# Mobile disinfection robot

**What it is**
A wheeled cabinet with one six-axis arm that sprays disinfectant and wipes surfaces in campus residences and offices.

**Who needs it**
- The campus's own automation team builds 12 a year and keeps them running.
- Cleaning crews can't treat counters, lift panels and handles as often as an outbreak demands.

**Work**
- Spray and wipe in one round, with no tool change by hand.
- Wipe counters 750 mm high, up to 600 mm beyond either side of the cabinet, pressing with 30 N.
- Carry 5 kg at the tool flange, tool included. The flange is ISO 9409-1-50-4-M6, for later tools.
- Arm joints turn at up to 180°/s.
- Run 3 hours on a charge, with liquid for 1.5 l/h throughout.

**Getting about**
- Drive at 1 m/s, climb 1:12 ramps and cross 10 mm sills.
- Pass 700 mm clear doorways and turn round in a 1.3 m corridor, arm stowed.
- Weigh at most 180 kg, filled.
- Use the existing charging docks: two contacts 187 mm above the floor, 29 mm either side of the centre line.

**People and surroundings**
- Residents may be near. Safety-rated sensing must stop the robot for a person on any side.
- It must stand firm with the loaded arm stretched out sideways.
- A status light visible all round, and an overview camera at least 1.25 m up.
- Indoors, 10 to 35 °C, in drifting disinfectant. Neither mist nor a leaking tank may reach the electronics.

**Upkeep and cost**
- The team must be able to replace any gear, bearing or circuit board itself.
- Battery and electronics are reached with the arm in place.
- A mid-priced machine: cost matters, after safety and repair. Outlay that only a large series repays is out.

The designer's answer:

## What the round demands

Three cases size the machine: the loaded arm stretched out sideways, the foot of a ramp, and a turn in a corridor.

At full stretch the load's centre lies about 0.96 m from the shoulder, taking it 0.1 m beyond the flange. The payload gives 5 × 9.81 × 0.96 = 47 N m. The arm's own estimated weight adds about 81, so the shoulder holds 128 N m. A hard brake stop may bring about 210 N m into the base, an estimate still to be tested.

## Main choices

| Question | Chosen | Alternative | Why it loses |
|---|---|---|---|
| Drive | Two driven wheels amidships, four castors | Driven pair at the rear castors' place | 894 mm from axle to front lip: a turning circle of at least 1.79 m |
| | | Four driven roller wheels | Twice the drives, for sideways travel that nobody asks for |
| Arm | Own joints from bought gears and motors | Complete bought arm | The team couldn't count on replacing a single gear or board |
| Joint sizes | Two, three of each | Large ones throughout | About 1.9 kg more bought parts in each wrist joint: at least 40 N m more at the shoulder, 168 against the gear's 140 |
| | | Small ones throughout | 24 N m against 128 |
| Tool | Lance and pad on one box | Tool changer | More mass at the wrist, and parking places on the deck |

## A base that rolls softly and stands hard

With six wheels on uneven floors, the driven pair needs springs. Each 200 mm wheel hangs on a milled swing arm with ±6° of travel, which is 16 mm; the foot of a 1:12 ramp takes 14. The spring gives 160 × 216/150 = 230 N at the tyre, and the drive's own weight about 55 more.

Those springs are a problem once the arm reaches out. The driven wheels carry 570 N of the 1,373 N weight, which leaves 803 N on the castors. With these trailing inward, 163 mm from the centre line, the far ones lift at 803 × 0.163 = 131 N m. That barely exceeds the 128.

So each swing arm carries a stainless blade that runs through a spring-applied caliper. It holds 200 × 305/150 = 407 N at the wheel. The far side now lifts at 681 × 0.163 + 692 × 0.23 = 270 N m. The arm may reach out only while the locks are shut.

## Frame and arm seat

The posts stand on the chassis and the front castor beam, pass through two decks and carry a 15 mm aluminium plate. The arm and mast bolt to this plate, so the covers carry neither. The arm's foot has four M8 screws on a 144 mm circle; 210 N m pulls about 1.5 kN on the worst one. Two dowels locate it, one in a round hole and one in a slot that takes up the scatter of their distance.

The rear lidar needs an open slot from 233 to 288 mm above the floor, so the middle deck overhangs behind the posts. Gussets take the rear castors' load into those posts.

## Six joints, two sizes

Motor, hollow 100:1 strain wave gear, brake, encoders and board sit in one T-shaped housing. Crossed rollers inside each gear carry the tilting load.

| Joint | Needed, N m | Lasting / peak, N m |
|---|---|---|
| J1 | No weight on a level floor; acceleration to be tested | 140 / 204 |
| J2 | 128 | 140 / 204 |
| J3 | about 60 | 140 / 204 |
| J4 | about 18 | 24 / 54 |
| J5 | about 12 | 24 / 54 |
| J6 | 3.4, with 5 kg 70 mm off its axis | 24 / 54 |

J2's motor gives 2.3 × 100 × 0.7 = 161 N m, so the gear sets the limit. Its brake holds 2.5 × 100 = 250. A brake stop's estimated 210 would pass the gear's 204 peak, so before release the stop must be softened, or the maker's limit for rare shocks be shown to cover it. The upper arm tube, 88 mm outside and 80 inside, sees 210 N m at 10 MPa.

## Spray, wipe and keep dry

A blower feeds the lance through a 34 mm hose. A 24 mm hose carries the liquid line and the wires of pad, valve and camera. The nozzle takes 2 l/h, so three hours use 6 litres of the 10 litre tank.

The pad is 170 mm across. At 30 N and a friction of 0.5 it needs 30 × 0.5 × 0.057 = 0.85 N m; its motor gives 1.2.

Tank and pump stand on rails in a tray that drains under the robot, below the electronics' shelf. The hood's top edge sits in a groove of the trim, and rubber collars close the deck round foot and mast.

Bare, the fans would draw up to 2 × 64 = 128 m³/h of misty air into the cabinet. So a droplet mat, 188 × 80 mm and 10 thick, fills their shroud behind the grille; it comes out for washing once the front shell is off. Battery and wheel driver lie in the open space under the middle deck, and are bought sealed to IP65.

## Making twelve a year

| Pieces | Material | Process and what it asks |
|---|---|---|
| Decks, beams, brackets | Steel S235 | Laser-cut, some bent, mostly welded; cover threads drilled after welding |
| Posts | Steel S235 tube | Sawn square |
| Joint housings, elbow | Aluminium A356 | Sand cast: 4 and 5 mm walls, rounded crotches, stock on machined faces |
| Arm tubes, hubs, caps, motor cases, foot | Aluminium 6061 | Turned, so round with stepped pilots |
| Rotor shafts | Steel 42CrMo4 | Turned, then drilled and flatted |
| Swing arms, pivot blocks | Aluminium 6061 | Milled from block |
| Large covers | ABS, 3 and 4 mm | Laser-cut and bent hot, so curved one way at a time |
| Nose, trim, tool box, ducts | PA12 | Nylon powder printing, for double curves and grooves |
| Head sleeve; light ring | Clear resin; PETG | Resin and filament printing |
| Collars, gasket | EPDM | Cut from 1 mm sheet |

Moulds for the covers would have to be repaid by a dozen sets a year. Sand casting asks only for patterns and core boxes, and each housing pattern serves 36 castings a year.

Gears, motors, brakes, encoders, wheel drives, castors, lidars, battery and controllers are bought.

## Wires inside, hoses outside

A 48 V bus and a CAN pair run from board to board through the hollow shafts of J1 to J5. J6's shaft passes 12 V and CAN on to the tool. The hoses are too thick for that. They loop round the shoulder, are anchored on the upper arm and slide through a strap on the forearm. They have no swivels, so J6 is held to ±180°.

## Building and opening it

Weld and coat the frame. Fit the running gear, then battery, sensors, liquid system and electronics. Add the arm plate, top cover and mast. Build each joint on the bench, join the arm from its foot outward, plug in the bus and close the caps. Tool, hoses and outer covers follow.

Hood, panels, shell and skirts come off with the arm standing. The battery slides out forward, but only after front skirt, side panels with their bands, front shell, front lidar and charging block. Its screws are reached through the deck above, and the shell interlocks with the panels.

## Check against the brief

Where a verdict below says that something must change, the model that follows doesn't have it yet, and can't be released until it does.

- **Spray and wipe in one round:** met; both are on one tool.
- **Counter reach:** met on geometry. With the arm straight, the pad's centre reaches about 710 mm beyond the side at 750 mm height. Hose behaviour there is to be tested.
- **30 N wiping:** met on paper, 0.85 of 1.2 N m.
- **5 kg, tool included:** not shown yet. J2's 128 of 140 N m rests on an estimated arm weight and leaves out the hoses. Both must be weighed, and the arm lightened if the sum passes 140. Five kilograms on top of the tool would overload J2.
- **Flange:** met; four M6 on a 50 mm circle, a 31.5 mm pilot and a 6 mm dowel.
- **180°/s:** to be tested under load. The large motors' back EMF is 35 V of the 48.
- **3 hours:** 48 × 30/452 = 3.2 h with a new pack, the deck lamps' 2 W included; little is left for ageing, or for the flank sensors still to be added. To be tested with them fitted. Once faded below 3 × 452/48 = 28.3 Ah, the pack misses the 3 hours, so a larger one must be chosen; its size has still to be worked out.
- **Liquid:** met; 3 × 1.5 = 4.5 litres of the tank's 10.
- **1 m/s:** met on paper, nose first; the drives' 575°/s is 10 rad/s, × 0.1 m = 1.0 m/s. It backs and turns at 0.3 m/s.
- **1:12 ramp:** needs 150 × 9.81/12 = 123 N; the drives give 300. Grip on a wet ramp foot, with the wheels low, is to be tested.
- **10 mm sill:** to be tested. A 100 mm castor needs nearly all the tyres' grip, so it wants a run-up.
- **Doorway and corridor:** missed with the hoses on. The cabinet alone meets both, 546 mm wide with a 1.12 m turning circle. The hose loop can stand over 400 mm from the centre line, and a 700 mm doorway leaves only 350. The stowed pose must bring the loop in. Its joint angles and the hoses' run have still to be worked out, and are then to be tested in doorway and corridor.
- **Mass:** about 150 kg filled, an estimate; to be weighed.
- **Dock:** met in height and spacing, 187 mm up and 29 mm either side. The contacts lie about 10 mm behind the skirt's face, so engagement is to be tested.
- **Safety-rated sensing on every side:** missed. The flanks ahead of the rear slot lie outside both lidars' fields. Ultrasonic sensors there aren't safety-rated, so the tool slows to 0.25 m/s with limited force. Safety-rated sensors must cover both flanks and trigger the same stop as the lidars. Their kind, places and fields have still to be worked out. A rated sensor in the present one's place wouldn't do: 100 mm from the side, its 110° cone ends 125 + 100 × tan 55° = 268 mm ahead of the axle, and the nose lies at 474.
- **Standing firm:** 270 N m against 128 held and about 210 in a brake stop; to be tested.
- **Light and camera:** the camera is met, at about 1.39 m. The light is met too. Raised, the arm can hide the beacon from behind, from a side or from a front corner, so a lamp switched with it stands at each corner of the deck, 20 mm high. Every side has two of them, outside the arm's foot.
- **Mist, leaks and temperature:** mist is missed; leaks and temperature are to be tested. The coarse mat holds back drops, but fine mist passes it and reaches the cabinet's electronics, which aren't sealed. These must be shut off from the fans' air and still be cooled. Wheel motors, lidars, force sensor and wrist camera stand in the mist outside, and must be bought sealed against it, as battery and wheel driver are. If the mat leaves the fans a third of their air, 43 m³/h, this crosses its 150 cm² at 0.8 m/s, slow enough for a coarse mat; how much fine mist still gets through must be measured. An estimated 150 W of heat in the cabinet then warms the air by 150/(0.33 × 43) = 11 °C. Leaks matter although battery and wheel driver are sealed, as both lie lower than the tank. So do the inertial sensor and the blower's driver on the middle deck, which aren't sealed: they must be, or move up to the shelf.
- **Repair:** met; the joints' gears, bearings and boards are screwed or pressed in, and wheel and pad motors change whole, with their gears. Stators and rotors are bonded, and change with their case or shaft; beacon and dome camera are bonded too, and change with the mast's head.
- **Access with the arm in place:** met, though the battery takes five removals.
- **Cost:** not costed. Bought parts, castings and hours must be priced, and the buyer asked what sum counts as mid-priced.

design.py (build123d, millimetres) builds the pieces and their assembly, and ends with product, the parts list, where each made piece names the folder of its shop programs. Its other words: bodies: what moves as one, the first standing still; joins: how the copies of a body hold; joints: a tree, each at 0 in the pose drawn; stops: copies that meet at the end of a range; couples: gears, screws, belts and cables; rolls: how it runs on the floor; springs: their two ends; cables: drawn only; order: each copy with the way it comes from, and how far; show: about six seconds of the product at work; along: threaded on before the wire is fixed; yearly: how many are made in a year; spec: the ratings, loads, sizes and flows of such a product; drives: what moves each axis; tools: tool points with their payload; unit: two parts of one bought reducer or screw. Part 1 of 5:

FILE: design.py
"""Disinfection robot: a wheeled cabinet with a six-axis arm, a spray lance and a wiping pad. The screen end is +x."""
import math
from collections import defaultdict
from functools import cache
from types import SimpleNamespace

from build123d import *


# ---- Cabinet
HALF_WIDTH = 270
WALL = 3  # of all covers
SEAM = 1  # gap between covers
COVER_HOLE = 7  # for M5: it takes up the play of the welded frame
SKIRT_REAR, BODY_REAR, REAR_R = -500, -520, 90
NOSE, NOSE_R, CORNER_R = 474, 500, 150
SKIRT_LOW, SKIRT_TOP, SKIRT_SEAM, SKIRT_NOSE_LOW = 30, 285, 235, 78
SKIRT_SWEEP, SKIRT_SEAM_LOW = 60, 38  # the lower edge starts to rise here, and reaches this height at the seam
SLOT_LOW, SLOT_END, SLOT_R, SLOT_RIM = 233, 10, 12, 15  # lidar slot
FLOOR_SEAM, FLOOR_PLAY = ((-330, -259), (-274, -200), 2.5), 4  # the seam in the slot's floor: ends and width; a laser cuts it no finer
SKIRT_SCREWS_REAR, SKIRT_SCREWS_FRONT = (-363, (114, 202)), (286, (114, 247))
HATCH, HATCH_TAB, HATCH_SLOT = (21, 142, 213, 275), (22, 34), (10, 4)
SKIRT_HOLE, SKIRT_SLIT = (55, 150, 5), (328, 104, 2)  # hole: angle round the rear corner, height, diameter; slit: x, top, width
LID_AT, LID_SIZE, LID_HANDLE = (-160, -192), (230, 104, 8), (36, 12, 4)
SCOOP_SPAN, SCOOP_OFF, SCOOP_LAP = (14, 64), 28, 6
SCOOP = ((240, -1), (248, 7), (260, 11), (288, 12))  # height, depth
CHARGE_SLOT, CHARGE_Z = (116, 17), (133, 187)
WAIST_LOW, BAND_END, HOOD_LOW, HOOD_SEAM = 288, -410, 645, 285
SEAM_R = 2450  # of the hood's lower edge
SEAM_FRONT = ((379, 499), (NOSE + 10, 421))
JIG_X, JIG_Z, JIG_R = (257, 287), (338, 392, 457), 10  # interlock of side panel and front shell
PANEL_SCREWS = ((-396, 315), (-396, 626), (-40, 357), (-40, 597), (272, 420))
SHELL_SCREW = (272, 367)
PORT_AT, PORT_SIZE, PORT_R = (125, 357), (174, 76), 15
CLIP, SEAM_CLIPS, OVAL_CLIPS = (36, 8), (-234, -12, 187), (87, 59, 0, -59, -87)
SHELL_CLIP_X, SHELL_CLIP_Z = 304, (344, 419, 494)
REAR_CLIP, BAND_CLIP, BAND_CLIP_TURN = (26, 12), (22, 5), 77
OVAL_AT, OVAL = (-350, 460), (360, 124)  # the opening for the recessed insert
RECESS, RECESS_SLOPE, INSERT_LAP = 14, (6, 16), 8
PERF_ROWS, PERF_FROM, PERF_PITCH = (((344, 92), (9, 3)), ((328, 78), (6, 2.5))), 55, 13
VENT, VENT_Z, VENT_SLIT = (186, 19), (329, 356, 383), (3, 15, 5)
WINDOW, WINDOW_X, WINDOW_Z, WINDOW_R, WINDOW_LEAN = (184, 30), 476.5, 498, 480, 6.5
WINDOW_T, WINDOW_SEAT, NOSE_FLANGE = 3, 4, (30, 9)  # flange: height, depth from the outer face
NOSE_RIB, NOSE_RIB_HALF, NOSE_RIB_LOW, NOSE_LAP, LAP_PLAY = (10, 12), 220, 430, 8, 0.3  # rib: width, depth from the outer face
DECK, DECK_T, BROW_X, BROW_R, SLOPE = 844, 4, 233, 120, 45
TRIM_W, TRIM_H, TRIM_LAP, TRIM_SPLIT, TRIM_OUT = 18, 20, 10, (-160, 200), 2.5
# The trim's groove for the hood's top edge: depth of the outer and the inner lip, play on each side, and how far round the brow it runs
GROOVE_LIPS, GROOVE_PLAY, GROOVE_TURN = (6, 12), 0.5, 30
DRIP_EDGE, DRIP_RAMP = 0.5, 40  # what is left of the outer lip round the rear, and its run-out
LIP_RUN, LIP_CORNER_R, LIP_R = 288, 168, 1000  # down the slope from the brow
SCREEN, SCREEN_RUN, SCREEN_DEEP, SCREEN_CAMERA = (180, 302), 136, 26, (40, 8)
SCREEN_CLAMP, SCREEN_CLAMP_Y = (220, 20, 6), 100
DECK_SCREWS, DECK_SPACER = [(x, side * y) for x, y in ((-245, 60), (-40, 110), (215, 75)) for side in (-1, 1)], 10
HOOD_SCREW, LOUVRE, LOUVRE_AT, LOUVRE_ROWS = (160, 677), (110, 8), (70, 750), (18, 5)  # on the rear face
HOOK, HOOK_WEB, HOOK_LIP, HOOK_PLAY, HOOK_BAR, HOOK_X = (56, 30, 10), 16, 6, 0.5, 37, {"skirt": 200, "hood": 240}
STOP_AT = (205, 172)
DUCT, DUCT_X, DUCT_WALL = (176, 56, 26), -90, 5
AIR_HOSE, THIN_HOSE, HOSE_AT = 34, 24, (-142, -212)
# Each hose's port: where it passes the deck, its heading and lean, and the lengths of its boss and sleeve. They lean out of the shoulder's sweep
HOSE_PORTS = {AIR_HOSE: (HOSE_AT, -76, 28, 40, 26), THIN_HOSE: ((-198, -168), -135, 48, 48, 10)}
SLEEVE_SEAT = (2, 10)  # wall and length
DECK_PLUG_AT, DECK_GLAND_AT, DECK_HOLE = (150, -112), (200, -150), 16
LAMP_FRONT, LAMP_REAR, LAMP_BACK = (205, 222), (-460, 210), 12  # at the deck's corners, for when the arm hides the beacon; LAMP_BACK: depth under the deck
DECK_LAMPS = [(x, side * y) for x, y in (LAMP_FRONT, LAMP_REAR) for side in (-1, 1)]
DECK_SEAL = (12, 0.25)  # width and grip of the rubber collars round foot and mast

# ---- Frame and running gear
PLATE_Z, PLATE_T, SPINE_HALF = 40, 5, 101
FLOOR = PLATE_Z + PLATE_T
CASTOR_X, CASTOR_Y, CASTOR_ROOM = (-382, 292), 188, 79
CASTOR_D, CASTOR_W, CASTOR_H, CASTOR_TRAIL, CASTOR_PLATE, CASTOR_HOLES = 100, 25, 120, 25, (77, 67, 2.5), (61.5, 51.5)
BEAM_W, BEAM_HALF, BEAM_TONGUE, BEAM_R = 176, 226, 68, 6
FRAME_HALF = HALF_WIDTH - WALL - PLATE_T
POST, POST_WALL, POST_X, POST_Y, POST_CAP, POST_PLAY = 40, 2, (-220, 246), 110, (46, 8), 1.6
SHEET_T, SHELF_Z, SHELF_FRONT, BAR_W, ANGLE_FOOT = 3, 650, 300, 24, 34
UPRIGHT_X, UPRIGHT_STEP, BAR_LOW = (264, 294), (12, 500), 102
MID_DECK, SHELF = WAIST_LOW + SHEET_T, SHELF_Z + SHEET_T
ARM_PLATE, ARM_PLATE_X = (530, 264, 15), 5
ARM_SEAT = DECK - DECK_T - DECK_SPACER
POST_TOP = ARM_SEAT - ARM_PLATE[2] - POST_CAP[1]
GUSSET_X, GUSSET_TOP, GUSSET_LAP, GUSSET_TOE = -400, 215, 32, 10  # ties each rear post to the castor beam
MID_WAYS = (((85, 50), 60), ((30, -40), 30), ((-245, 20), 30), ((335, -150), 30), ((335, 150), 30))  # cable ways: place, diameter
SHELF_WAYS = (((-60, -20), 90), ((-144, -200), 44), ((-180, -150), 30), ((215, 215), 44))
BUSHINGS, BUSHING_WALL = (30, 44, 60, 90), 1  # they line the cable ways
WHEEL_D, WHEEL_W, RIM_D, WHEEL_Y, WHEEL_WEB = 200, 40, 170, 230, (6, 30)
AXLE_Z, AXLE_D, KEY = WHEEL_D / 2, 16, (5, 20)
PLATE_NOTCHES = ((104, 207), (52, 112))  # for wheel and gearbox: half length, and y of the inner edge
SWING_Y, SWING_T, SWING_PIVOT, SWING_R, SWING_TAIL = 172, 25, -150, 42, (104, 20)
SWING_RANGE = 6  # 16 of travel each way; the foot of a 1 in 12 ramp takes 14
PIVOT_Z, TAIL_TOP = 66, 122
PIVOT_D, BUSH_D, PIVOT_BLOCK, PIVOT_FEET = 16, 20, (80, 11, 36), 60
GEARBOX_D, GEARBOX_PILOT, GEARBOX_PCD = 76, 50, 63
SPRING_X, SPRING_D, SPRING_WIRE, SPRING_COILS, SPRING_FITTED, SPRING_FREE = 66, 26, 2.8, 12, 70, 108  # 160 N, and 65 N with the wheel right down
SPRING_GUIDE = (12, 20)  # a cap screw's head centres each end
YOKE_X, YOKE_T, YOKE_W, YOKE_R, YOKE_FOOT, YOKE_ROOF, YOKE_HOLES = 88, 5, 44, 6, 44, 44, (115, 26)
# Suspension lock: a blade on each swing arm runs through a caliper that shuts with the wheel's brake, so that the standing base rests on all six wheels
LOCK_R, LOCK_ANGLE, LOCK_TRACK, LOCK_PLAY = 305, 15, (30, 17), 0.3  # the pads' place about the pivot; the blade's width and angle there
BLADE_X, BLADE_T, BLADE_SPACER = (50, 78), 3, (10, 12)
CALIPER_MAGNET, CALIPER_JAW, CALIPER_PAD, CALIPER_THROAT, CALIPER_HOLES = (80, 40), (52, 44), (20, 3), 28, (41, 28)
LIDAR, LIDAR_BODY, LIDAR_HEAD, LIDAR_EYE, LIDAR_HOLES = (80, 95), 54, (66, 72), 67, (60, 30)  # side and height; LIDAR_EYE: the scan plane over its base
LIDAR_X, LIDAR_Z, LIDAR_BOLTS, LIDAR_WAY = -400, 255, 108, 24  # the rear one scans through the slot, the front one through the skirt's lower opening
BUMPER_Z, BUMPER_Y, BUMPER_GAP, SAFETY_EDGE = 97.5, (72, 205), 0.5, (25, 15, 8)  # edge: depth, height, and its grip on the plate
PANEL_HOLE, PANEL_ANGLE, PANEL_ANGLE_Z, RESET_Y = 22.3, (40, 56, 30), 36, -120
BUTTON, SONAR, BUTTON_WINDOW, SONAR_WINDOW = (29, 12), (28, 12), 24, 34
SERVICE_Y, SERVICE, SERVICE_HOLES = -222, (200, 125, 30), 160
FAN_X, FAN, FAN_T, FAN_HOLES, FAN_Y, FAN_Z = 415, 80, 25, 71.5, 44, 356
CAMERA, NOSE_CAMERA_X = (30, 90, 28), 442
FAN_WALL, FAN_LEDGE = (180, WINDOW_Z - CAMERA[0] / 2 - MID_DECK, 30), 35  # the nose camera stands on its ledge, and looks through the window
SHROUD, SHROUD_T, GRILLE_BACK = (192, 84), 2, 1.5
FILTER_GAP, FILTER_T = 4, 10  # the gap leaves room for the shroud's screw heads
CHARGE_HOLES, CHARGE_HOLE_X, CHARGE_HALF, DRIVER_HOLE = 80, 363, 56, 12
TRAY_X, TRAY, TRAY_T, TRAY_RAIL = -385, (216, 330, 30), 3, 12
TRAY_TOP = MID_DECK + TRAY[2]
TRAY_HOLE = 4.5  # for M3: it takes up the scatter of the printed tray
DRAIN_AT, DRAIN_STUB, DRAIN_TUBE, DRAIN_WAY = (-286, -10), (10, 7, 18), 12, 15  # a spill runs out under the robot
EAR, EAR_T = 16, 3
STAY_Y, STAY_Z, STAY_LAP = 110, (660, 740), 50
# Bought boxes, each with two ears: floor, centre, size, screws on each ear
UNITS = {
    "Wheel driver": (FLOOR, (-125, 0), (100, 150, 45), 2),
    "Tank": (TRAY_TOP, (TRAY_X, -48), (170, 220, 290), 2),
    "Pump": (TRAY_TOP, (TRAY_X, 115), (130, 70, 70), 1),
    "Blower": (MID_DECK, (-100, -150), (140, 130, 150), 2),
    "Inertial sensor": (MID_DECK, (160, 0), (50, 40, 20), 1),
    "Arm controller": (SHELF, (-390, 0), (130, 200, 70), 2),
    "Router": (SHELF, (-400, -185), (100, 70, 28), 1),
    "Computer": (SHELF, (70, -165), (200, 130, 45), 2),
    "Converter": (SHELF, (60, 195), (160, 95, 40), 1),
    "Fuse block": (SHELF, (-130, 200), (100, 60, 40), 1),
    "Output module": (SHELF, (95, -30), (100, 70, 45), 1),
    "Contactor pair": (SHELF, (-60, 85), (110, 60, 60), 1),
    "Safety controller": (SHELF, (120, 75), (120, 90, 80), 1),
    "Brake release": (SHELF, (-400, 175), (100, 70, 50), 1),
}
BATTERY_X, BATTERY_Z, BATTERY, BATTERY_HOLES = 210, CASTOR_H + PLATE_T, (290, 172, 156), 150  # it slides out forward between the posts
BATTERY_HANDLE, BATTERY_STRAP = (45, 124, 10), (220, 30, 2)
RAIL_X, RAIL_Y, RAIL_HOOK = 40, 60, (22, 12)

# ---- Mast
MAST_X, MAST_D, MAST_TOP_D, MAST_WALL = 190, 60, 50, 3
MAST_FOOT, MAST_FOOT_PCD, MAST_SPIGOT, MAST_LOCK_Z = (90, 6), 76, 60, 42
COLLAR_Z, COLLAR, COLLAR_LAP = 1059, (67, 48), 24
BEACON_Z, BEACON, BEACON_LAP, BEACON_NECK = 1176, (70, 86), 20, (56, 22)
HEAD_BASE, SLEEVE, HEAD_POST, DOME, HEAD_CAP = (86, 8), (84, 108, 146), 30, (64, 28), (136, 29)
HEAD_Z = BEACON_Z + BEACON[1]

# ---- Arm
J1_X, SHOULDER_Z, UPPER_ARM, FOREARM = -158, 988, 385, 335
POSE = (46.5, 12, 67, 78, 0, 0)
RANGES = (180, 90, 160, 100, 180, 180)  # the hoses allow J6 half a turn each way; the controller keeps the arm off mast and deck
RATIO, JOINT_SPEED = 100, 180
FIT = 0.04  # clearance of pilots that centre a gear or a shaft
CLOSE_FIT, FLOAT_FIT = 0.02, 0.03  # clearance of the pilots that line up a rotor, and of bearing rings that float
SPIGOT_FIT = 0.1  # clearance of spigots in milled sockets
BOND = 0.05  # clearance of bonded seats
PRESS = 0.01  # interference of bearing seats and dowels
HUB_WEB, BOARD_T, STANDOFF, READER_T, SEAL_WASHER_T = 6, 1.6, 10, 2, 0.5
RING_T, RING_LIP, RING_PITCH = 4, 1, 0.5  # the encoder rings screw onto fine threads
GLAND = (0.78, 1.4)  # depth and width of an O-ring's gland, in cords


def joint_sizes(**given):
    """One size of joint. z runs along the axis toward the output, from the axis of the neck, which points to +x."""
    j = SimpleNamespace(**given)
    j.output = j.mouth - 3  # the reducer's output face
    j.collar = j.output + HUB_WEB  # where the next link's neck bears
    j.seat = j.output - j.out_z  # the reducer's flange
    j.ledge_top = j.seat - 4
    j.ledge_low = j.ledge_top - j.ledge
    j.input = j.output + 1 - j.length  # the reducer's input end
    j.stack_top = j.input - 3
    j.stack_low = j.stack_top - j.stack
    j.floor_top = j.stack_low - j.winding - 1.5
    j.floor_low = j.floor_top - j.bearing[2] - 1
    j.brake_low = j.floor_low - j.brake[1]
    j.tail = j.brake_low - 1 - RING_T
    j.board_z = j.brake_low - READER_T - STANDOFF
    j.tube, j.tube_pcd, j.tube_flange = (j.tail_bearing[0] + more for more in (2, 9, 16))
    j.lane = j.brake[0] / 2 + 1.6  # the radius at which leads pass the brake and the board
    j.offset = j.collar + j.neck_end  # from this joint's neck axis to the next joint's axis
    return j


LARGE = joint_sizes(
    name="Large", barrel=126, wall=5, mouth=74, rear=-66, rear_d=122, cap_top=-77.5, neck=120, neck_end=76,
    socket=108, spigot=12, spigot_bore=92, radial=(4, 12, 8), pocket=116, ledge=10, seal=(106, 6), rim=(102, 14),
    rebate=115, cord=1.5, cap_pcd=109, cap_turn=0, cap_screw=(3, 16), cap_counterbore=6.4, cap_sink=3.7, cap_bore=100, cap_face=94, cap_edge=3, plug_way=None,
    size=25, flange=(115, 9), flange_pcd=102, flange_screw=(4, 20), body=90, depth=27.5, out_z=21, length=55.5, bore=29, shaft=35,
    out_d=76, out_pcd=57, out_screw=(4, 10), in_d=42, in_pcd=35.5, case=94,
    stator=85, stack=23, winding=5.5, gap_d=63, rotor_bore=52, rim_w=2.2, bearing=(50, 62, 6), flats=47, tail_bearing=(25, 42, 9),
    brake=(88, 18), brake_pcd=77, board_pcd=79, brake_screw=(3, 20), disc=70, motor_ring=62, output_ring=38, tube_bore=21, board=(96, 26),
    gear="high-torque", rated=140, peak=204, motor_nm=2.3, nm_per_amp=0.135, brake_nm=2.5, lead=2, sockets=(38.5, 32, 41, 22, 42), grams=(1428, 420, 200, 345, 160, 175, 380, 70))
SMALL = joint_sizes(
    name="Small", barrel=92, wall=4, mouth=60, rear=-45, rear_d=86, cap_top=-65, neck=80, neck_end=57,
    socket=72, spigot=10, spigot_bore=60, radial=(3, 8, 6), pocket=85, ledge=8, seal=(77, 5), rim=(72, 10),
    rebate=82, cord=1, cap_pcd=77, cap_turn=60, cap_screw=(2.5, 20), cap_counterbore=5.3, cap_sink=5.5, cap_bore=70, cap_face=62, cap_edge=1.2, plug_way=(30, 23.5, 16),
    size=17, flange=(84, 7), flange_pcd=74, flange_screw=(3, 16), body=64, depth=28.5, out_z=20, length=56.5, bore=19, shaft=24,
    out_d=54, out_pcd=40, out_screw=(3, 10), in_d=32, in_pcd=25.5, case=68,
    stator=60, stack=10, winding=4.5, gap_d=45, rotor_bore=37, rim_w=1.8, bearing=(35, 44, 5), flats=33.8, tail_bearing=(15, 32, 8),
    brake=(62, 12), brake_pcd=53, board_pcd=55, brake_screw=(3, 12), disc=47, motor_ring=44, output_ring=28, tube_bore=12, board=(68, 16),
    gear="standard", rated=24, peak=54, motor_nm=0.5, nm_per_amp=0.125, brake_nm=0.6, lead=1.4, sockets=(21, 21.5, 28, 16, 29), grams=(660, 190, 110, 75, 52, 48, 150, 25))
SIZES = {j.name: j for j in (LARGE, SMALL)}
CAST_R, CAP_CROWN, LIGHT, LIGHT_WINDOW = 4, 0.8, (71, 6), 66
REDUCER_SCREWS, INPUT_SCREWS, LEAD_NOTCH, TUBE_FLANGE_T = 12, 6, 16, 2
MOTOR_PLUG = 160  # the drive board's x axis, round from the neck
# The sockets all look toward the cap: angle on the board, and which of the joint's five radii
SOCKETS = {"motor": (0, 0), "neck": (120, 1), "tube": (240, 1), "brake": (38, 4), "encoders": (-30, 2), "neck CAN": (62, 3), "tube CAN": (182, 3)}
MOTOR_SOCKET_Y, BUS_PLUG_END, BUS_PITCH, BUS_PLUG_Z, SIGNAL_PLUG_Z = 3, 11, 5, 2.6, 7
MOTOR_NOTCH, NECK_NOTCH, GROMMET = (4, 19), (2, 13), (1.5, 2)  # notches: depth inside the lane, width; grommet: wall, lap
NECK_NOTCH_Y = -2.5  # clear of the tube's socket; the notch passes an XT30 plug, 10.3 x 5.3
CORE, SIGNAL = 2.3, 1.5  # a 2 mm2 PTFE core; a twisted set of signal cores
FOOT_D, FOOT_FLANGE, FOOT_BELL, FOOT_BORE, FOOT_PCD, FOOT_SCALLOP = 165, 22, 60, 96, 144, (44, 84)
FOOT_DOWEL, FOOT_DOWEL_HOLE, FOOT_DOWEL_TURN = (8, 20), 14, 35
FOOT_SLOT = (11, 10)  # length and depth; one dowel places the foot, and the other clocks it in this slot
FOOT_H = SHOULDER_Z - LARGE.collar - ARM_SEAT
UPPER_D, UPPER_BORE, UPPER_FLARE = 88, 80, 48
UPPER_LENGTH = UPPER_ARM - 2 * LARGE.neck_end
ELBOW_FACE, ELBOW_BACK, ELBOW_BACK_D, ELBOW_BACK_R = 62, -48, 100, 26
ELBOW_END, ELBOW_NECK, ELBOW_ROOT, ELBOW_SOCKET = 80, 70, 80, 58
FORE_ROOT = SimpleNamespace(spigot=22, spigot_bore=46, radial=(4, 12, 8))  # the forearm's spigot in the elbow
FORE_D, FORE_BORE, FORE_FLARE = 64, 57, 34
FORE_LENGTH = FOREARM - ELBOW_END - SMALL.neck_end
STRAP_W, STRAP_T, UPPER_STRAP_Z, FORE_STRAP_Z = 12, 2, 215, 90
# Where the hoses pass each strap, and the room that they take there; they are anchored in the upper one, and slide in the other
UPPER_HOSES, FORE_HOSES = ((58, -36, AIR_HOSE + 34), (55, 27, THIN_HOSE + 24)), ((43, 33, AIR_HOSE + 12), (48, -5, THIN_HOSE + 8))
ANCHOR_WAYS = {AIR_HOSE: (0.1, 0.7, 0.7), THIN_HOSE: (-0.4, 0.5, 0.8)}
ANCHOR_T, ANCHOR_BACK, ANCHOR_COLLAR, ANCHOR_RIB, ANCHOR_THROAT = 16, 22, (3, 20), (1.2, 1.6), 0.85  # collar and rib: depth, width
ANCHOR_LAND = 10  # the straight length of each collar's bore, which flares beyond it

# ---- Tool, in the last joint's frame: z along its axis, x toward the camera, the lance on -y
FLANGE_Z, FLANGE_BODY, FLANGE_BOSS, FLANGE_WEB, IO_Z = 112, 84, (63, 6), 14, 88
FLANGE_PCD, FLANGE_PILOT, FLANGE_DOWEL = 50, 31.5, 6  # ISO 9409-1-50-4-M6
SENSOR_D, SENSOR_TOP, SENSOR_PCD = 80, 140, 46
BOX_Z, BOX_LOW, BOX_HIGH, BOX_HALF, BOX_SLOPE, BOX_WALL, BOX_FRONT_WALL = (150, 302), -99, 30, 42, 22, 4, 9
LID_T, LID_SCREW_RUN, LID_SCREW_Y, BOX_HOSE = 3, (40, 150), 35, (-62, -18)
RUBBER_T, GASKET_GAP, LID_BOSS = 1, 0.8, 10
LID_WAY, TOOL_LINE = 14, 4
LID_WAYS = {"Valve grommet": ((22, -18), (-2.5, 2.5)), "Camera grommet": ((96, -20), (0,))}  # place on the lid, and of each line in it
LANCE_AT, LANCE_TILT, LANCE_D, LANCE_L, LANCE_BORE, LANCE_SPIGOT = (-48, -69, 325), 17.5, 48, 110, 40, (38, 16)
CUFF, HOLDER_L, HOLDER_LUG = (52, 40), 26, (38, 60, 26)
HOLDER_FLANGE, HOLDER_GRIP, HOLDER_X, HOLDER_Y = (101, 12), 7, (-86, -66), (-26, 12)
HOSE_FITTING, FAN_AIR, FAN_AIR_AT, FAN_AIR_TILT = 25, 8, (15, 24), 39  # the two tubes that bring the nozzle its fan air
NOZZLE_ROOT, NOZZLE_CROSS, NOZZLE_TIP, NOZZLE_STEM = 4, 90, 122, 11
CAMERA_AT, VALVE_AT, VALVE = (35, 283), (32, 199), (52, 30, 32)
PAD_Z, PAD_MOTOR, PAD_MOTOR_PCD, PAD_PILOT, PAD_SHAFT, PAD_FLAT = 254, (42, 72), 35, 25, 10, 1
PAD_HUB, PAD_HUB_PCD, PAD_DISC, PAD_FOAM, PAD_CLOTH = (24, 47, 40), 34, (140, 9), (150, 12), (170, 6)

# ---- Screws. Those in metal are set with medium thread lock, and the arm's spigots and their screws with flange sealant
PITCH = {2.5: 0.45, 3: 0.5, 4: 0.7, 5: 0.8, 6: 1, 8: 1.25, 10: 1.5, 12: 1.75}
CLEAR = {2.5: 2.9, 3: 3.4, 4: 4.5, 5: 5.5, 6: 6.6, 8: 9, 12: 13.5}
HEAD = {2.5: 4.5, 3: 5.5, 4: 7, 5: 8.5, 6: 10, 8: 13, 12: 18}
SINK, PILOT_HOLE = 2.24, {2.9: 2.4, 3.9: 3.1}  # a countersunk head is this many diameters across; holes for tapping screws

UP = (Align.CENTER, Align.CENTER, Align.MIN)
CUT = Mode.SUBTRACT


def sin(degrees):
    return math.sin(math.radians(degrees))


def cos(degrees):
    return math.cos(math.radians(degrees))


def tan(degrees):
    return math.tan(math.radians(degrees))


def circle_points(pcd, count, start=0):
    return [(pcd / 2 * cos(start + k * 360 / count), pcd / 2 * sin(start + k * 360 / count)) for k in range(count)]


def grid_points(dx, dy, at=(0, 0)):
    return [(at[0] + sx * dx / 2, at[1] + sy * dy / 2) for sx in (-1, 1) for sy in (-1, 1)]


def frame(origin, x_dir, z_dir):
    return Plane(origin, x_dir, z_dir).location


def radial_places(d, z, count, start=None):
    """Places round a diameter d at height z, each with its z pointing outward."""
    start = 180 / count if start is None else start
    return [Rot(0, 0, start + k * 360 / count) * Pos(d / 2, 0, z) * Rot(0, 90, 0) for k in range(count)]


def outline(plane, *corners):
    """A closed sketch. A third number breaks that corner: a chamfer if positive, a radius if negative."""
    with BuildSketch(plane) as sketch:
        Polygon(*[c[:2] for c in corners], align=None)
        for u, v, *edge in corners:
            if edge:
                corner = sketch.vertices().sort_by_distance((u, v, 0))[0]
                chamfer(corner, edge[0]) if edge[0] > 0 else fillet(corner, -edge[0])
    return sketch.sketch


def section(*corners):
    """Half the section of a round piece, as (diameter, z) corners."""
    return outline(Plane.XZ, *[(d / 2, *rest) for d, *rest in corners])


def ring_section(outer, inner, low, high, edge=0):
    broken = (edge,) if edge else ()
    bore = broken if inner else ()
    return section((inner, low, *bore), (outer, low, *broken), (outer, high, *broken), (inner, high, *bore))


def holes(places, d, depth):
    """Plain or tapped holes, from each place down its z."""
    with Locations(*places):
        Cylinder(d / 2, depth, align=(Align.CENTER, Align.CENTER, Align.MAX), mode=CUT)


def sunk_holes(places, d, depth):
    """Holes for countersunk screws of size d."""
    with Locations(*places):
        CounterSinkHole(CLEAR[d] / 2, SINK * d / 2, depth, 90)


def at_height(points, z):
    return [(x, y, z) for x, y in points]



CORNER_Y = HALF_WIDTH - CORNER_R
CORNER_TURN = math.degrees(math.asin(CORNER_Y / (NOSE_R - CORNER_R)))  # where the corner runs into the nose
CORNER_X = NOSE - NOSE_R + (NOSE_R - CORNER_R) * cos(CORNER_TURN)
SIDE = Plane.XZ.offset(HALF_WIDTH)  # the near side's outer face, looking outward
FRONT = Plane.YZ.offset(NOSE + 60)
BROW = Axis((BROW_X, 0, DECK - BROW_R), (0, 1, 0))
SLOPE_PLANE = Plane((BROW_X + BROW_R * sin(SLOPE), 0, DECK - BROW_R * (1 - cos(SLOPE))), (cos(SLOPE), 0, -sin(SLOPE)), (sin(SLOPE), 0, cos(SLOPE)))
LIP_Y = HALF_WIDTH - LIP_CORNER_R
LIP_TURN = math.degrees(math.asin(LIP_Y / (LIP_R - LIP_CORNER_R)))
LIP_X = LIP_RUN - LIP_R + (LIP_R - LIP_CORNER_R) * cos(LIP_TURN)


def plan_view(plane, rear, inset=0, nose=(CORNER_X, CORNER_R, CORNER_TURN, NOSE), rear_r=REAR_R):
    """The cabinet seen from above: straight sides, two round corners behind, and a nose of three arcs."""
    x, r, turn, tip = nose
    half, y = HALF_WIDTH - inset, HALF_WIDTH - r
    blend = (x + (r - inset) * cos(turn), y + (r - inset) * sin(turn))
    with BuildSketch(plane) as sketch:
        with BuildLine():
            sides = ((x, half), (rear + inset, half), (rear + inset, -half), (x, -half))
            FilletPolyline(*sides, radius=rear_r - inset) if rear_r else Polyline(*sides)
            RadiusArc((x, half), blend, r - inset)
            ThreePointArc(blend, (tip - inset, 0), (blend[0], -blend[1]))
            RadiusArc((blend[0], -blend[1]), (x, -half), r - inset)
        make_face()
    return sketch.sketch


def wall_ring(rear, low, high, outer=0, inner=WALL):
    with BuildPart() as ring:
        extrude(plan_view(Plane.XY.offset(low), rear, outer), high - low)
        extrude(plan_view(Plane.XY.offset(low), rear, inner), high - low, mode=CUT)
    return ring.part


def keep_side_view(sketch, mode=Mode.INTERSECT):
    extrude(sketch, HALF_WIDTH + 20, both=True, mode=mode)


def far_twin(near):
    with BuildPart() as far:
        add(mirror(near, Plane.XZ, mode=Mode.PRIVATE))
    return far.part


def seam_z(x):
    return HOOD_LOW - SEAM_R + math.sqrt(SEAM_R**2 - (x - BAND_END) ** 2)


def hood_view(lift):
    """All that lies above the hood's lower edge, seen from the side."""
    start, middle, end = (BAND_END, HOOD_LOW + lift), (HOOD_SEAM, seam_z(HOOD_SEAM) + lift), (SEAM_FRONT[1][0], SEAM_FRONT[1][1] + lift)
    with BuildSketch(Plane.XZ) as view:
        with BuildLine():
            RadiusArc(start, middle, SEAM_R)
            ThreePointArc(middle, (SEAM_FRONT[0][0], SEAM_FRONT[0][1] + lift), end)
            Polyline(end, (NOSE + 100, end[1]), (NOSE + 100, DECK + 50), (BODY_REAR - 10, DECK + 50), (BODY_REAR - 10, start[1]), start)
        make_face()
    return view.sketch


def under_trim_view():
    """All that lies under the trim band, seen from the side."""
    low = SLOPE_PLANE.offset(-TRIM_H)
    brow, end = low.origin, low.from_local_coords((LIP_RUN + 100, 0))
    with BuildSketch(Plane.XZ) as view:
        with BuildLine():
            RadiusArc((BROW_X, DECK - TRIM_H), (brow.X, brow.Z), BROW_R - TRIM_H)
            Polyline((brow.X, brow.Z), (end.X, end.Z), (end.X, 0), (BODY_REAR - 10, 0), (BODY_REAR - 10, DECK - TRIM_H), (BROW_X, DECK - TRIM_H))
        make_face()
    return view.sketch


def jig_view(gap):
    """All that lies ahead of the interlocking seam, seen from the side."""
    (back, ahead), (low, middle, high) = JIG_X, JIG_Z
    return outline(Plane.XZ, (ahead + gap, WAIST_LOW - 10), (NOSE + 10, WAIST_LOW - 10), (NOSE + 10, HOOD_LOW), (back + gap, HOOD_LOW),
                   (back + gap, high + gap, gap - JIG_R), (ahead + gap, high + gap, -gap - JIG_R), (ahead + gap, middle - gap, -gap - JIG_R),
                   (back + gap, middle - gap, gap - JIG_R), (back + gap, low + gap, gap - JIG_R), (ahead + gap, low + gap, -gap - JIG_R))


def rear_corners(rear, turn, z):
    """On the outer face of both rear corners, so many degrees round from straight behind."""
    outs = [Vector(-cos(turn), side * sin(turn), 0) for side in (-1, 1)]
    return [Plane(Vector(rear + REAR_R, math.copysign(HALF_WIDTH - REAR_R, out.Y), z) + out * REAR_R, (0, 0, 1), out) for out in outs]


def hatch_sketch(plane, gap):
    x0, x1, z0, z1 = HATCH
    with BuildSketch(plane) as sketch:
        with Locations(((x0 + x1) / 2, (z0 + z1) / 2)):
            RectangleRounded(x1 - x0 + 2 * gap, z1 - z0 + 2 * gap, 4 + gap)
        with Locations((x1, (z0 + z1) / 2)):
            RectangleRounded(2 * (HATCH_TAB[0] + gap), HATCH_TAB[1] + 2 * gap, 4 + gap)
    return sketch.sketch


def make_skirt():
    with BuildPart() as skirt:
        add(wall_ring(SKIRT_REAR, SKIRT_LOW, SKIRT_TOP))
        keep_side_view(outline(Plane.XZ, (SKIRT_REAR - 10, SKIRT_LOW), (SKIRT_SWEEP, SKIRT_LOW), (SKIRT_SEAM, SKIRT_SEAM_LOW), (SKIRT_SEAM, SKIRT_TOP),
                               (SLOT_END, SKIRT_TOP), (SLOT_END, SLOT_LOW, -SLOT_R), (SKIRT_REAR - 10, SLOT_LOW)))
        with BuildSketch(Plane.XZ) as screws:
            with Locations(*[(SKIRT_SCREWS_REAR[0], z) for z in SKIRT_SCREWS_REAR[1]]):
                Circle(COVER_HOLE / 2)
        keep_side_view(screws.sketch, CUT)
        extrude(hatch_sketch(SIDE, 0.5), -WALL, mode=CUT)
        with BuildSketch(SIDE):
            with Locations((HATCH[1] + 1, HATCH[2] + 7), (HATCH[1] + 1, HATCH[3] - 7)):
                SlotOverall(*HATCH_SLOT, rotation=90)
        extrude(amount=-WALL, mode=CUT)
        holes(rear_corners(SKIRT_REAR, *SKIRT_HOLE[:2]), SKIRT_HOLE[2], 2 * WALL)
    return skirt.part


def make_hatch():
    x0, x1, z0, z1 = HATCH
    with BuildPart() as hatch:
        extrude(hatch_sketch(SIDE, 0), -WALL)
        with BuildSketch(SIDE.offset(-WALL)):  # flange behind the skirt
            with Locations(((x0 + x1 + HATCH_TAB[0]) / 2, (z0 + z1) / 2)):
                RectangleRounded(x1 - x0 + HATCH_TAB[0] + 16, z1 - z0 - 12, 4)
            with Locations((SLOT_END - SLOT_RIM, SLOT_LOW)):  # it shows as a rim in the slot's end
                Rectangle(x0 - SLOT_END + SLOT_RIM, SKIRT_TOP - SLOT_LOW, align=Align.MIN)
        extrude(amount=-2)
    return hatch.part


def scoop(grow):
    """The hollow at the top of the front skirt's near corner."""
    with BuildPart() as hollow:
        for z, depth in SCOOP:
            with BuildSketch(Plane.XY.offset(z - grow * (z < SKIRT_TOP))):
                with BuildLine(mode=Mode.PRIVATE) as path:
                    CenterArc((CORNER_X, -CORNER_Y), CORNER_R + SCOOP_OFF, SCOOP_SPAN[0] - 84, SCOOP_SPAN[1] - SCOOP_SPAN[0])
                SlotArc(path.edge(), 2 * (SCOOP_OFF + depth + grow))
        loft(ruled=True)
    return hollow.part


def outer_faces(solid):
    """The faces of a cover that lie on the cabinet's upright outside."""
    edge = plan_view(Plane.XY, BODY_REAR).wire()
    upright = [(face, face.position_at(0.37, 0.5)) for face in solid.faces()]
    return [face for face, p in upright if edge.distance_to((p.X, p.Y, 0)) < 0.01 and abs(face.normal_at(p).Z) < 0.01 and face.area > 50]


def cut_from_sheet(solid):
    """A cover with all its edges square to the sheet, as the laser leaves them."""
    with BuildPart() as cover:
        for face in outer_faces(solid):
            thicken(face, -WALL)
    return cover.part


def make_front_skirt():
    with BuildPart() as skirt:
        add(wall_ring(SKIRT_REAR, SKIRT_LOW, SKIRT_TOP))
        with BuildSketch(Plane.XZ) as view:
            with BuildLine():
                sweep_up = TangentArc((SKIRT_SEAM + SEAM, SKIRT_SEAM_LOW), (NOSE + 1, SKIRT_NOSE_LOW), tangent=(SKIRT_SEAM - SKIRT_SWEEP, SKIRT_SEAM_LOW - SKIRT_LOW))
                Polyline(sweep_up @ 1, (NOSE + 1, SKIRT_TOP), (SKIRT_SEAM + SEAM, SKIRT_TOP), sweep_up @ 0)
            make_face()
            with Locations(*[(SKIRT_SCREWS_FRONT[0], z) for z in SKIRT_SCREWS_FRONT[1]]):
                Circle(COVER_HOLE / 2, mode=CUT)
            with Locations(SKIRT_SLIT[:2]):
                Rectangle(SKIRT_SLIT[2], SKIRT_SLIT[1], align=(Align.CENTER, Align.MAX), mode=CUT)
        keep_side_view(view.sketch)
        with BuildSketch(FRONT) as slots:
            with Locations(*[(0, z) for z in CHARGE_Z]):
                SlotOverall(*CHARGE_SLOT)
        extrude(slots.sketch, -90, mode=CUT)
        add(scoop(0), mode=CUT)
        add(far_twin(scoop(0)), mode=CUT)
    return cut_from_sheet(skirt.part)


@cache
def make_scoop_near():
    """Bonded in behind the notch in the front skirt's corner."""
    with BuildPart() as cup:
        add(scoop(SCOOP_LAP))
        extrude(plan_view(Plane.XY.offset(SKIRT_LOW), SKIRT_REAR, WALL), SKIRT_TOP - SKIRT_LOW, mode=Mode.INTERSECT)
        add(scoop(0), mode=CUT)
    return cup.part


def make_scoop_far():
    return far_twin(make_scoop_near())


def make_slot_floor():
    with BuildPart() as floor:
        extrude(plan_view(Plane.XY.offset(SLOT_LOW - WALL), SKIRT_REAR, WALL), WALL)
        split(bisect_by=Plane.YZ.offset(SLOT_END - SEAM), keep=Keep.BOTTOM)
        with BuildSketch(Plane.XY.offset(SLOT_LOW)):  # open to the front, so that it slides on past rear posts, drain tube and lidar
            for rear, half in ((POST_X[0] - POST / 2, POST_Y + POST / 2), (LIDAR_X - LIDAR[0] / 2, LIDAR[0] / 2)):
                RectangleRounded(2 * (FLOOR_PLAY - rear), 2 * (half + FLOOR_PLAY), FLOOR_PLAY)
            SlotArc(Edge.make_line(*FLOOR_SEAM[:2]), FLOOR_SEAM[2])
        extrude(amount=-WALL, mode=CUT)
    return floor.part


def make_slot_lid():
    with BuildPart() as lid:
        with BuildSketch():
            RectangleRounded(*LID_SIZE[:2], 30)
        extrude(amount=LID_SIZE[2])
        fillet(lid.edges().group_by(Axis.Z)[-1], 4)
        with BuildSketch():
            RectangleRounded(LID_SIZE[0] - 16, LID_SIZE[1] - 16, 22)
        extrude(amount=LID_SIZE[2] - WALL, mode=CUT)
        with BuildSketch(Plane.XY.offset(LID_SIZE[2])):
            SlotOverall(*LID_HANDLE[:2])
        extrude(amount=LID_HANDLE[2])
    return lid.part


def oval_sketch(plane, shrink=(0, 0)):
    with BuildSketch(plane) as sketch:
        with Locations(OVAL_AT):
            Ellipse(OVAL[0] - shrink[0], OVAL[1] - shrink[1])
    return sketch.sketch


def clip_windows(plane):
    """The small windows along the side panel's edges."""
    (a, b), out = OVAL, CLIP[1] / 2 - 1
    with BuildSketch(plane) as sketch:
        for x in SEAM_CLIPS:
            with Locations((x, seam_z(x) - out)):
                SlotOverall(*CLIP, rotation=-math.degrees(math.asin((x - BAND_END) / SEAM_R)))
        with Locations(*[(BAND_END, z) for _, z in PANEL_SCREWS[:2]]):
            SlotOverall(*REAR_CLIP, rotation=90)
        for t in OVAL_CLIPS:
            with Locations((OVAL_AT[0] + (a + out) * cos(t), OVAL_AT[1] + (b + out) * sin(t))):
                SlotOverall(*CLIP, rotation=math.degrees(math.atan2(b * cos(t), -a * sin(t))))
    return sketch.sketch


def side_panel(port):
    with BuildPart() as panel:
        with BuildSketch(Plane.XZ):
            with Locations((BAND_END, WAIST_LOW)):
                Rectangle(JIG_X[1] - BAND_END, HOOD_LOW - WAIST_LOW, align=Align.MIN)
            with Locations((OVAL_AT[0], OVAL_AT[1])):
                Rectangle(2 * (OVAL_AT[0] - BAND_END), 2 * OVAL[1], align=(Align.MAX, Align.CENTER), mode=CUT)
            with Locations(*PANEL_SCREWS):
                Circle(COVER_HOLE / 2, mode=CUT)
            if port:
                with Locations(PORT_AT):
                    RectangleRounded(*PORT_SIZE, PORT_R, mode=CUT)
            else:  # the far ultrasonic sensor looks through it
                with Locations((PORT_AT[0], MID_DECK + PANEL_ANGLE_Z)):
                    Circle(SONAR_WINDOW / 2, mode=CUT)
        extrude(amount=-WALL)
        for view in (oval_sketch(Plane.XZ), clip_windows(Plane.XZ), hood_view(0), jig_view(-SEAM)):
            keep_side_view(view, CUT)
    return panel.part


def make_side_panel_near():
    return side_panel(port=True)


def make_side_panel_far():
    return side_panel(port=False)


def rear_band(low, high):
    with BuildPart() as band:
        add(wall_ring(BODY_REAR, low, high))
        split(bisect_by=Plane.YZ.offset(BAND_END), keep=Keep.BOTTOM)
    return band.part


def make_grey_band():
    return rear_band(OVAL_AT[1] + OVAL[1], HOOD_LOW)


def make_white_band():
    with BuildPart() as band:
        add(rear_band(WAIST_LOW, OVAL_AT[1] - OVAL[1]))
        for plane in rear_corners(BODY_REAR, BAND_CLIP_TURN, PANEL_SCREWS[0][1]):
            with BuildSketch(plane):
                SlotOverall(*BAND_CLIP)
            extrude(amount=-2 * WALL, mode=CUT)
    return band.part


def perforations(size):
    """Evenly spaced places on half an ellipse about the insert's centre, each with its x across the curve."""
    half = Edge.make_ellipse(*size, start_angle=0, end_angle=math.degrees(math.acos(PERF_FROM / size[0])))
    count = round(half.length / PERF_PITCH)
    points = [(half @ (k / count), half % (k / count)) for k in range(count + 1)]
    return [Pos(OVAL_AT[0] + p.X, OVAL_AT[1] + side * p.Y) * Rot(0, 0, side * math.degrees(math.atan2(-along.X, along.Y)))
            for k, (p, along) in enumerate(points) for side in ((1, -1) if k else (1,))]


@cache
def make_insert_near():
    run, rise = RECESS_SLOPE
    with BuildPart() as insert:
        extrude(oval_sketch(SIDE, (0.4, 0.4)), -WALL)
        extrude(oval_sketch(SIDE.offset(-WALL), (-INSERT_LAP, -INSERT_LAP)), -WALL)
        loft([oval_sketch(SIDE.offset(-2 * WALL), (1, 3)), oval_sketch(SIDE.offset(-RECESS - WALL), (run - 1, rise))])
        loft([oval_sketch(SIDE, (2, 2)), oval_sketch(SIDE.offset(-RECESS), (run + 2, rise + 2))], mode=CUT)
        with BuildSketch(SIDE):
            for size, slot in PERF_ROWS:
                with Locations(*perforations(size)):
                    SlotOverall(*slot)
        extrude(amount=-RECESS - WALL, mode=CUT)
        split(bisect_by=Plane.YZ.offset(OVAL_AT[0]), keep=Keep.TOP)
    return insert.part


def make_insert_far():
    return far_twin(make_insert_near())


def round_the_rear(corners, start):
    """A section of (inset, z) corners, run from x = start on the near side round the rear corner to the centre line."""
    x, y = BODY_REAR + REAR_R, REAR_R - HALF_WIDTH
    side = [(inset - HALF_WIDTH, *rest) for inset, *rest in corners]
    with BuildPart() as run:
        extrude(outline(Plane.YZ.offset(x), *side), start - x)
        revolve(outline(Plane.YZ.offset(x), *side), Axis((x, y, 0), (0, 0, -1)), 90)
        extrude(outline(Plane.XZ, *[(BODY_REAR + inset, *rest) for inset, *rest in corners]), -y)
    return run.part


def make_insert_corner():
    b, rise = OVAL[1], RECESS_SLOPE[1]
    upper = [(RECESS, b - rise - 2), (0, b - 2), (0, b - 0.4), (WALL, b - 0.4), (WALL, b + INSERT_LAP), (2 * WALL, b + INSERT_LAP), (2 * WALL, b - 3), (RECESS + WALL, b - rise)]
    return round_the_rear(upper + [(inset, -z) for inset, z in reversed(upper)], OVAL_AT[0])


def vent_sketch(gap):
    with BuildSketch(FRONT) as sketch:
        with Locations(*[(0, z) for z in VENT_Z]):
            RectangleRounded(VENT[0] + 2 * gap, VENT[1] + 2 * gap, 3 + gap)
    return sketch.sketch


def make_front_shell():
    with BuildPart() as shell:
        add(wall_ring(BODY_REAR, WAIST_LOW, HOOD_LOW))
        keep_side_view(jig_view(SEAM))
        keep_side_view(hood_view(0), CUT)
        with BuildSketch(Plane.XZ) as view:
            with Locations(SHELL_SCREW):
                Circle(COVER_HOLE / 2)
            with Locations(*[(SHELL_CLIP_X, z) for z in SHELL_CLIP_Z]):
                SlotOverall(CLIP[0] + 4, CLIP[1], rotation=90)
            with Locations((HOOD_SEAM + 11, seam_z(HOOD_SEAM + 11) - 4), (HOOD_SEAM + 9, WAIST_LOW + 3)):
                SlotOverall(24, 14, rotation=-17)
        keep_side_view(view.sketch, CUT)
        extrude(vent_sketch(0.8), -90, mode=CUT)
    return cut_from_sheet(shell.part)


def make_vent_grille():
    low, high = VENT_Z[0] - VENT[1], VENT_Z[-1] + VENT[1]
    with BuildPart() as grille:
        add(wall_ring(BODY_REAR, low, high, 0.6, WALL))
        extrude(vent_sketch(0), -90, mode=Mode.INTERSECT)
        with BuildPart():  # backing plate
            add(wall_ring(BODY_REAR, low, high, WALL, WALL + GRILLE_BACK))
            with Locations((NOSE, 0, low)):
                Box(60, VENT[0] + 20, high - low, align=UP, mode=Mode.INTERSECT)
        with BuildSketch(FRONT):
            with Locations((0, VENT_Z[1])):
                with GridLocations(VENT_SLIT[2], VENT_Z[1] - VENT_Z[0], int(VENT[0] / VENT_SLIT[2]) - 1, len(VENT_Z)):
                    Rectangle(*VENT_SLIT[:2])
        extrude(amount=-90, mode=CUT)
    return grille.part


def make_hood():
    with BuildPart() as hood:
        add(wall_ring(BODY_REAR, WAIST_LOW, DECK))
        split(bisect_by=Plane.YZ.offset(HOOD_SEAM - SEAM), keep=Keep.BOTTOM)
        keep_side_view(hood_view(SEAM))
        keep_side_view(Pos(0, 0, -SEAM) * under_trim_view())
        with BuildSketch(Plane.YZ.offset(BODY_REAR)):  # screw holes, the reset button's hole, and the way out for the fans' air
            with Locations((RESET_Y, SHELF + PANEL_ANGLE_Z)):
                Circle(BUTTON_WINDOW / 2)
            with Locations((HOOD_SCREW[0], HOOD_SCREW[1]), (-HOOD_SCREW[0], HOOD_SCREW[1])):
                Circle(COVER_HOLE / 2)
            with Locations((0, LOUVRE_AT[1])), GridLocations(2 * LOUVRE_AT[0], LOUVRE_ROWS[0], 2, LOUVRE_ROWS[1]):
                SlotOverall(*LOUVRE)
        extrude(amount=WALL, mode=CUT)
    return hood.part


def make_cover_hook():
    """Bonded inside the free end of a cover. As the cover slides on, it takes the top of a bar; either end serves."""
    length, height, thick = HOOK
    with BuildPart() as hook:
        with Locations((0, HOOK_LIP - height / 2, 0)):
            Box(length, height, thick, align=UP)
        for side in (-1, 1):
            pocket = [(HOOK_WEB / 2, 0), (length / 2, 0), (length / 2, thick - 2), (length / 2 - 6, PLATE_T + HOOK_PLAY), (HOOK_WEB / 2, PLATE_T + HOOK_PLAY)]
            extrude(outline(Plane.XZ, *[(side * x, z) for x, z in pocket]), height, dir=(0, -1, 0), mode=CUT)
            ramp = [(length / 2 - 6, 0), (length / 2, 0), (length / 2, 2.5)]
            extrude(outline(Plane.XY, *[(side * x, y) for x, y in ramp]), PLATE_T + HOOK_PLAY, dir=(0, 0, 1), mode=CUT)
    return hook.part


def near_nose(plane, start, x, r, turn, tip):
    """The near half of a nose outline, as a path from x = start to the centre line."""
    blend = (x + r * cos(turn), r - HALF_WIDTH - r * sin(turn))
    with BuildLine(plane) as path:
        Line((start, -HALF_WIDTH), (x, -HALF_WIDTH))
        corner = RadiusArc((x, -HALF_WIDTH), blend, -r)
        TangentArc(blend, (tip, 0), tangent=corner % 1)
    return path.wire()

@cache
def flared_nose(start=0, end=WALL):
    """The wall that swells from the cabinet's nose out to the lip under the screen, between two depths from its outer face."""
    foot = near_nose(Plane.XY, HOOD_SEAM, CORNER_X, CORNER_R, CORNER_TURN, NOSE)
    lip = near_nose(SLOPE_PLANE.offset(-TRIM_H), -40, LIP_X, LIP_CORNER_R, LIP_TURN, LIP_RUN)
    lip_points, stations, sections = [lip @ (k / 2000) for k in range(2001)], 16, []
    seam = Edge.make_three_point_arc((HOOD_SEAM, seam_z(HOOD_SEAM)), *SEAM_FRONT)
    seam_points = [seam @ (k / 200) for k in range(201)]
    for k in range(stations + 1):
        at, along = foot @ (k / stations), foot % (k / stations)
        out = Vector(along.Y, -along.X, 0)
        top = min(lip_points, key=lambda p: abs((p - at).dot(along)))
        low = min(seam_points, key=lambda p: abs(p.X - at.X)).Y
        swell, height = (top - at).dot(out), top.Z - low
        steps = [(n - 1) / 10 for n in range(13)]
        sides = [[(swell * max(t, 0) ** 3 - depth * math.hypot(1, 3 * swell * max(t, 0) ** 2 / height), low + height * t) for t in steps] for depth in (start, end)]
        curves = [[at + out * u + Vector(0, 0, z) for u, z in side] for side in sides]
        ends = [Edge.make_line(curves[0][-1], curves[1][-1]), Edge.make_line(curves[1][0], curves[0][0])]
        sections.append(Wire([Edge.make_spline(curves[0], parameters=steps), ends[0], Edge.make_spline(curves[1][::-1], parameters=steps), ends[1]]))
    return Solid.make_loft(sections)


WINDOW_PLACE = frame((WINDOW_X, 0, WINDOW_Z), (0, 1, 0), (cos(WINDOW_LEAN), 0, -sin(WINDOW_LEAN)))


def window_room(gap, depth):
    """The window's outline, from outside the nose to a depth under the pane's curved face."""
    with BuildPart() as room:
        with BuildSketch(Plane.XY.offset(WALL)):
            SlotOverall(WINDOW[0] + 2 * gap, WINDOW[1] + 2 * gap)
        extrude(amount=-WINDOW[1])
        with Locations((0, 0, -WINDOW_R)):
            Cylinder(WINDOW_R - depth, 2 * WINDOW[1], rotation=(90, 0, 0), mode=CUT)
    return room.part


def nose_ribs():
    """Behind the nose: a flange for the trim, a rib along the lower edge that also backs the front shell, one up the centre seam, and the window's seat."""
    wide, deep = NOSE_RIB
    with BuildPart() as edge:
        add(flared_nose(WALL / 2, deep))
        keep_side_view(hood_view(-NOSE_LAP))
        keep_side_view(hood_view(wide), CUT)
        with BuildSketch(Plane.XY.offset(NOSE_RIB_LOW)):
            Rectangle(2 * NOSE + 100, 2 * NOSE_RIB_HALF)
        extrude(amount=DECK, mode=Mode.INTERSECT)
    with BuildPart() as flange:
        add(flared_nose(WALL / 3, NOSE_FLANGE[1]))
        keep_side_view(under_trim_view())
        keep_side_view(Pos(0, 0, -NOSE_FLANGE[0]) * under_trim_view(), CUT)
        split(bisect_by=Plane.YZ.offset(HOOD_SEAM + SEAM))
    with BuildSketch(FRONT) as front:
        with Locations((0, WINDOW_Z)):
            SlotOverall(WINDOW[0] + 2 * wide, WINDOW[1] + 2 * wide)
            Rectangle(2 * wide, DECK)
    with BuildPart() as ribs:
        add(flared_nose(WALL / 2, deep - 1))
        extrude(front.sketch, -120, mode=Mode.INTERSECT)
        keep_side_view(hood_view(wide / 2))
        keep_side_view(Pos(0, 0, -wide) * under_trim_view())
        add([edge.part, flange.part])
    return ribs.part


@cache
def make_hood_nose_near():
    with BuildPart() as shell_room:
        add(flared_nose(-1, WALL + LAP_PLAY))
        keep_side_view(hood_view(SEAM), CUT)
    with BuildPart() as nose:
        add(flared_nose())
        keep_side_view(hood_view(SEAM / 2))
        keep_side_view(under_trim_view())
        add(nose_ribs())
        add(shell_room.part, mode=CUT)
        add(WINDOW_PLACE * window_room(0.3, WINDOW_T + 0.05), mode=CUT)
        add(WINDOW_PLACE * window_room(-WINDOW_SEAT, 2 * NOSE_RIB[1]), mode=CUT)
    return nose.part


def make_hood_nose_far():
    return far_twin(make_hood_nose_near())


def make_front_window():
    """Cast sheet, tinted grey, and clear to the infrared of the depth camera behind it. No safety sensor looks through it."""
    with BuildPart() as window:
        thicken(window_room(0, 0).faces().filter_by(GeomType.CYLINDER).sort_by(SortBy.AREA)[-1], WINDOW_T)
    return window.part


def trim_corners(top, groove=True):
    """The trim band's section as (inset, height) corners: a crowned bevel, a ledge for the top cover and, over the hood, a groove for its edge."""
    low, (outer, inner), behind = top - TRIM_H, GROOVE_LIPS, WALL + GROOVE_PLAY
    lips = [(behind + WALL, low - inner), (behind, low - inner, 2), (behind, low), (-GROOVE_PLAY, low), (-GROOVE_PLAY, low - outer, 0.8), (-TRIM_OUT, low - outer)]
    return [(-TRIM_OUT, low), (TRIM_W * 0.2, top - TRIM_H * 0.45, -20), (TRIM_W - 2, top), (TRIM_W, top), (TRIM_W, top - DECK_T),
            (TRIM_W + TRIM_LAP, top - DECK_T), (TRIM_W + TRIM_LAP, top - 2 * DECK_T), (TRIM_W, top - 2 * DECK_T), (3 * WALL, low), *lips * groove]


def trim_section(plane, top=0, groove=True):
    return outline(plane, *[(inset - HALF_WIDTH, *rest) for inset, *rest in trim_corners(top, groove)])


def lip_relief(*corners):
    """What is left off the trim's outer lip: all that lies under a line, seen from the side."""
    bottom = DECK - 3 * TRIM_H
    with BuildPart() as relief:
        add(wall_ring(BODY_REAR, bottom, DECK, -2 * TRIM_OUT, 0))
        keep_side_view(outline(Plane.XZ, *corners, (corners[-1][0], bottom), (corners[0][0], bottom)))
    return relief.part


@cache
def make_rear_trim_near():
    """Round the rear the outer lip is only a drip edge, so that the hood slides in under it."""
    low, corner = DECK - TRIM_H, BODY_REAR + REAR_R
    with BuildPart() as trim:
        add(round_the_rear(trim_corners(DECK), TRIM_SPLIT[0]))
        add(lip_relief((BODY_REAR - 10, low - DRIP_EDGE), (corner, low - DRIP_EDGE), (corner + DRIP_RAMP, low - GROOVE_LIPS[0])), mode=CUT)
    return trim.part


def make_rear_trim_far():
    return far_twin(make_rear_trim_near())


def make_side_trim():
    with BuildPart() as trim:
        extrude(trim_section(Plane.YZ), (TRIM_SPLIT[1] - TRIM_SPLIT[0]) / 2, both=True)
    return trim.part


@cache
def make_front_trim_near():
    slope, normal = SLOPE_PLANE.location, SLOPE_PLANE.z_dir
    corner = Axis(SLOPE_PLANE.from_local_coords((LIP_X, -LIP_Y)), normal)
    brow, under = Plane.YZ.offset(BROW_X), BROW_R - TRIM_H
    with BuildPart() as trim:
        extrude(trim_section(brow, DECK), TRIM_SPLIT[1] - BROW_X)
        revolve(trim_section(brow, DECK), BROW, GROOVE_TURN)
        add(lip_relief((BROW_X, DECK - TRIM_H - GROOVE_LIPS[0]), (BROW_X + under * sin(GROOVE_TURN), DECK - BROW_R + under * cos(GROOVE_TURN))), mode=CUT)
        revolve(trim_section(brow, DECK, False).rotate(BROW, GROOVE_TURN), BROW, SLOPE - GROOVE_TURN)
        extrude(slope * trim_section(Plane.YZ, groove=False), LIP_X)
        at_corner = slope * trim_section(Plane.YZ.offset(LIP_X), groove=False)
        revolve(at_corner, corner, 90 - LIP_TURN)
        revolve(at_corner.rotate(corner, 90 - LIP_TURN), Axis(SLOPE_PLANE.from_local_coords((LIP_RUN - LIP_R, 0)), normal), LIP_TURN)
    return trim.part


def make_front_trim_far():
    return far_twin(make_front_trim_near())


def make_top_cover():
    inset = TRIM_W + 0.3
    with BuildPart() as cover:
        extrude(plan_view(Plane.XY.offset(DECK), BODY_REAR, inset), -DECK_T)
        split(bisect_by=Plane.YZ.offset(BROW_X), keep=Keep.BOTTOM)
        revolve(cover.faces().sort_by(Axis.X)[-1], BROW, SLOPE)
        extrude(plan_view(SLOPE_PLANE, -inset, inset, (LIP_X, LIP_CORNER_R, LIP_TURN, LIP_RUN), 0), -DECK_T)
        with BuildSketch(SLOPE_PLANE):
            with Locations((SCREEN_RUN, 0)):
                RectangleRounded(SCREEN[0] - 9, SCREEN[1] - 9, 3)
        extrude(amount=-DECK_T, mode=CUT)
        holes(at_height([port[0] for port in HOSE_PORTS.values()], DECK), DUCT[1] - 2 * DUCT_WALL, DECK_T)
        for points, d in (([(J1_X, 0)], FOOT_D + 3), ([(MAST_X, 0)], MAST_D + 1), ([STOP_AT], 22.3), ([DECK_PLUG_AT, DECK_GLAND_AT, *DECK_LAMPS], DECK_HOLE + 0.3), (DECK_SCREWS, CLEAR[4])):
            holes(at_height(points, DECK), d, DECK_T)
    return cover.part


def make_screen_clamp():
    length, width, thick = SCREEN_CLAMP
    with BuildPart() as clamp:
        extrude(outline(Plane.XZ, (-length / 2, -DECK_T), (-length / 2, -SCREEN_DEEP - thick, -6), (length / 2, -SCREEN_DEEP - thick, -6), (length / 2, -DECK_T),
                        (length / 2 - 12, -DECK_T), (length / 2 - 12, -SCREEN_DEEP - 0.3, -3), (12 - length / 2, -SCREEN_DEEP - 0.3, -3), (12 - length / 2, -DECK_T)), width / 2, both=True)
        holes([(x, 0, -SCREEN_DEEP) for x in (-SCREEN[0] / 3, SCREEN[0] / 3)], CLEAR[4], thick)
    return clamp.part


def hose_port(d):
    """Where a hose passes the deck, with z along it."""
    at, heading, lean, *_ = HOSE_PORTS[d]
    return Pos(*at, DECK) * Rot(0, 0, heading) * Rot(0, lean, 0)
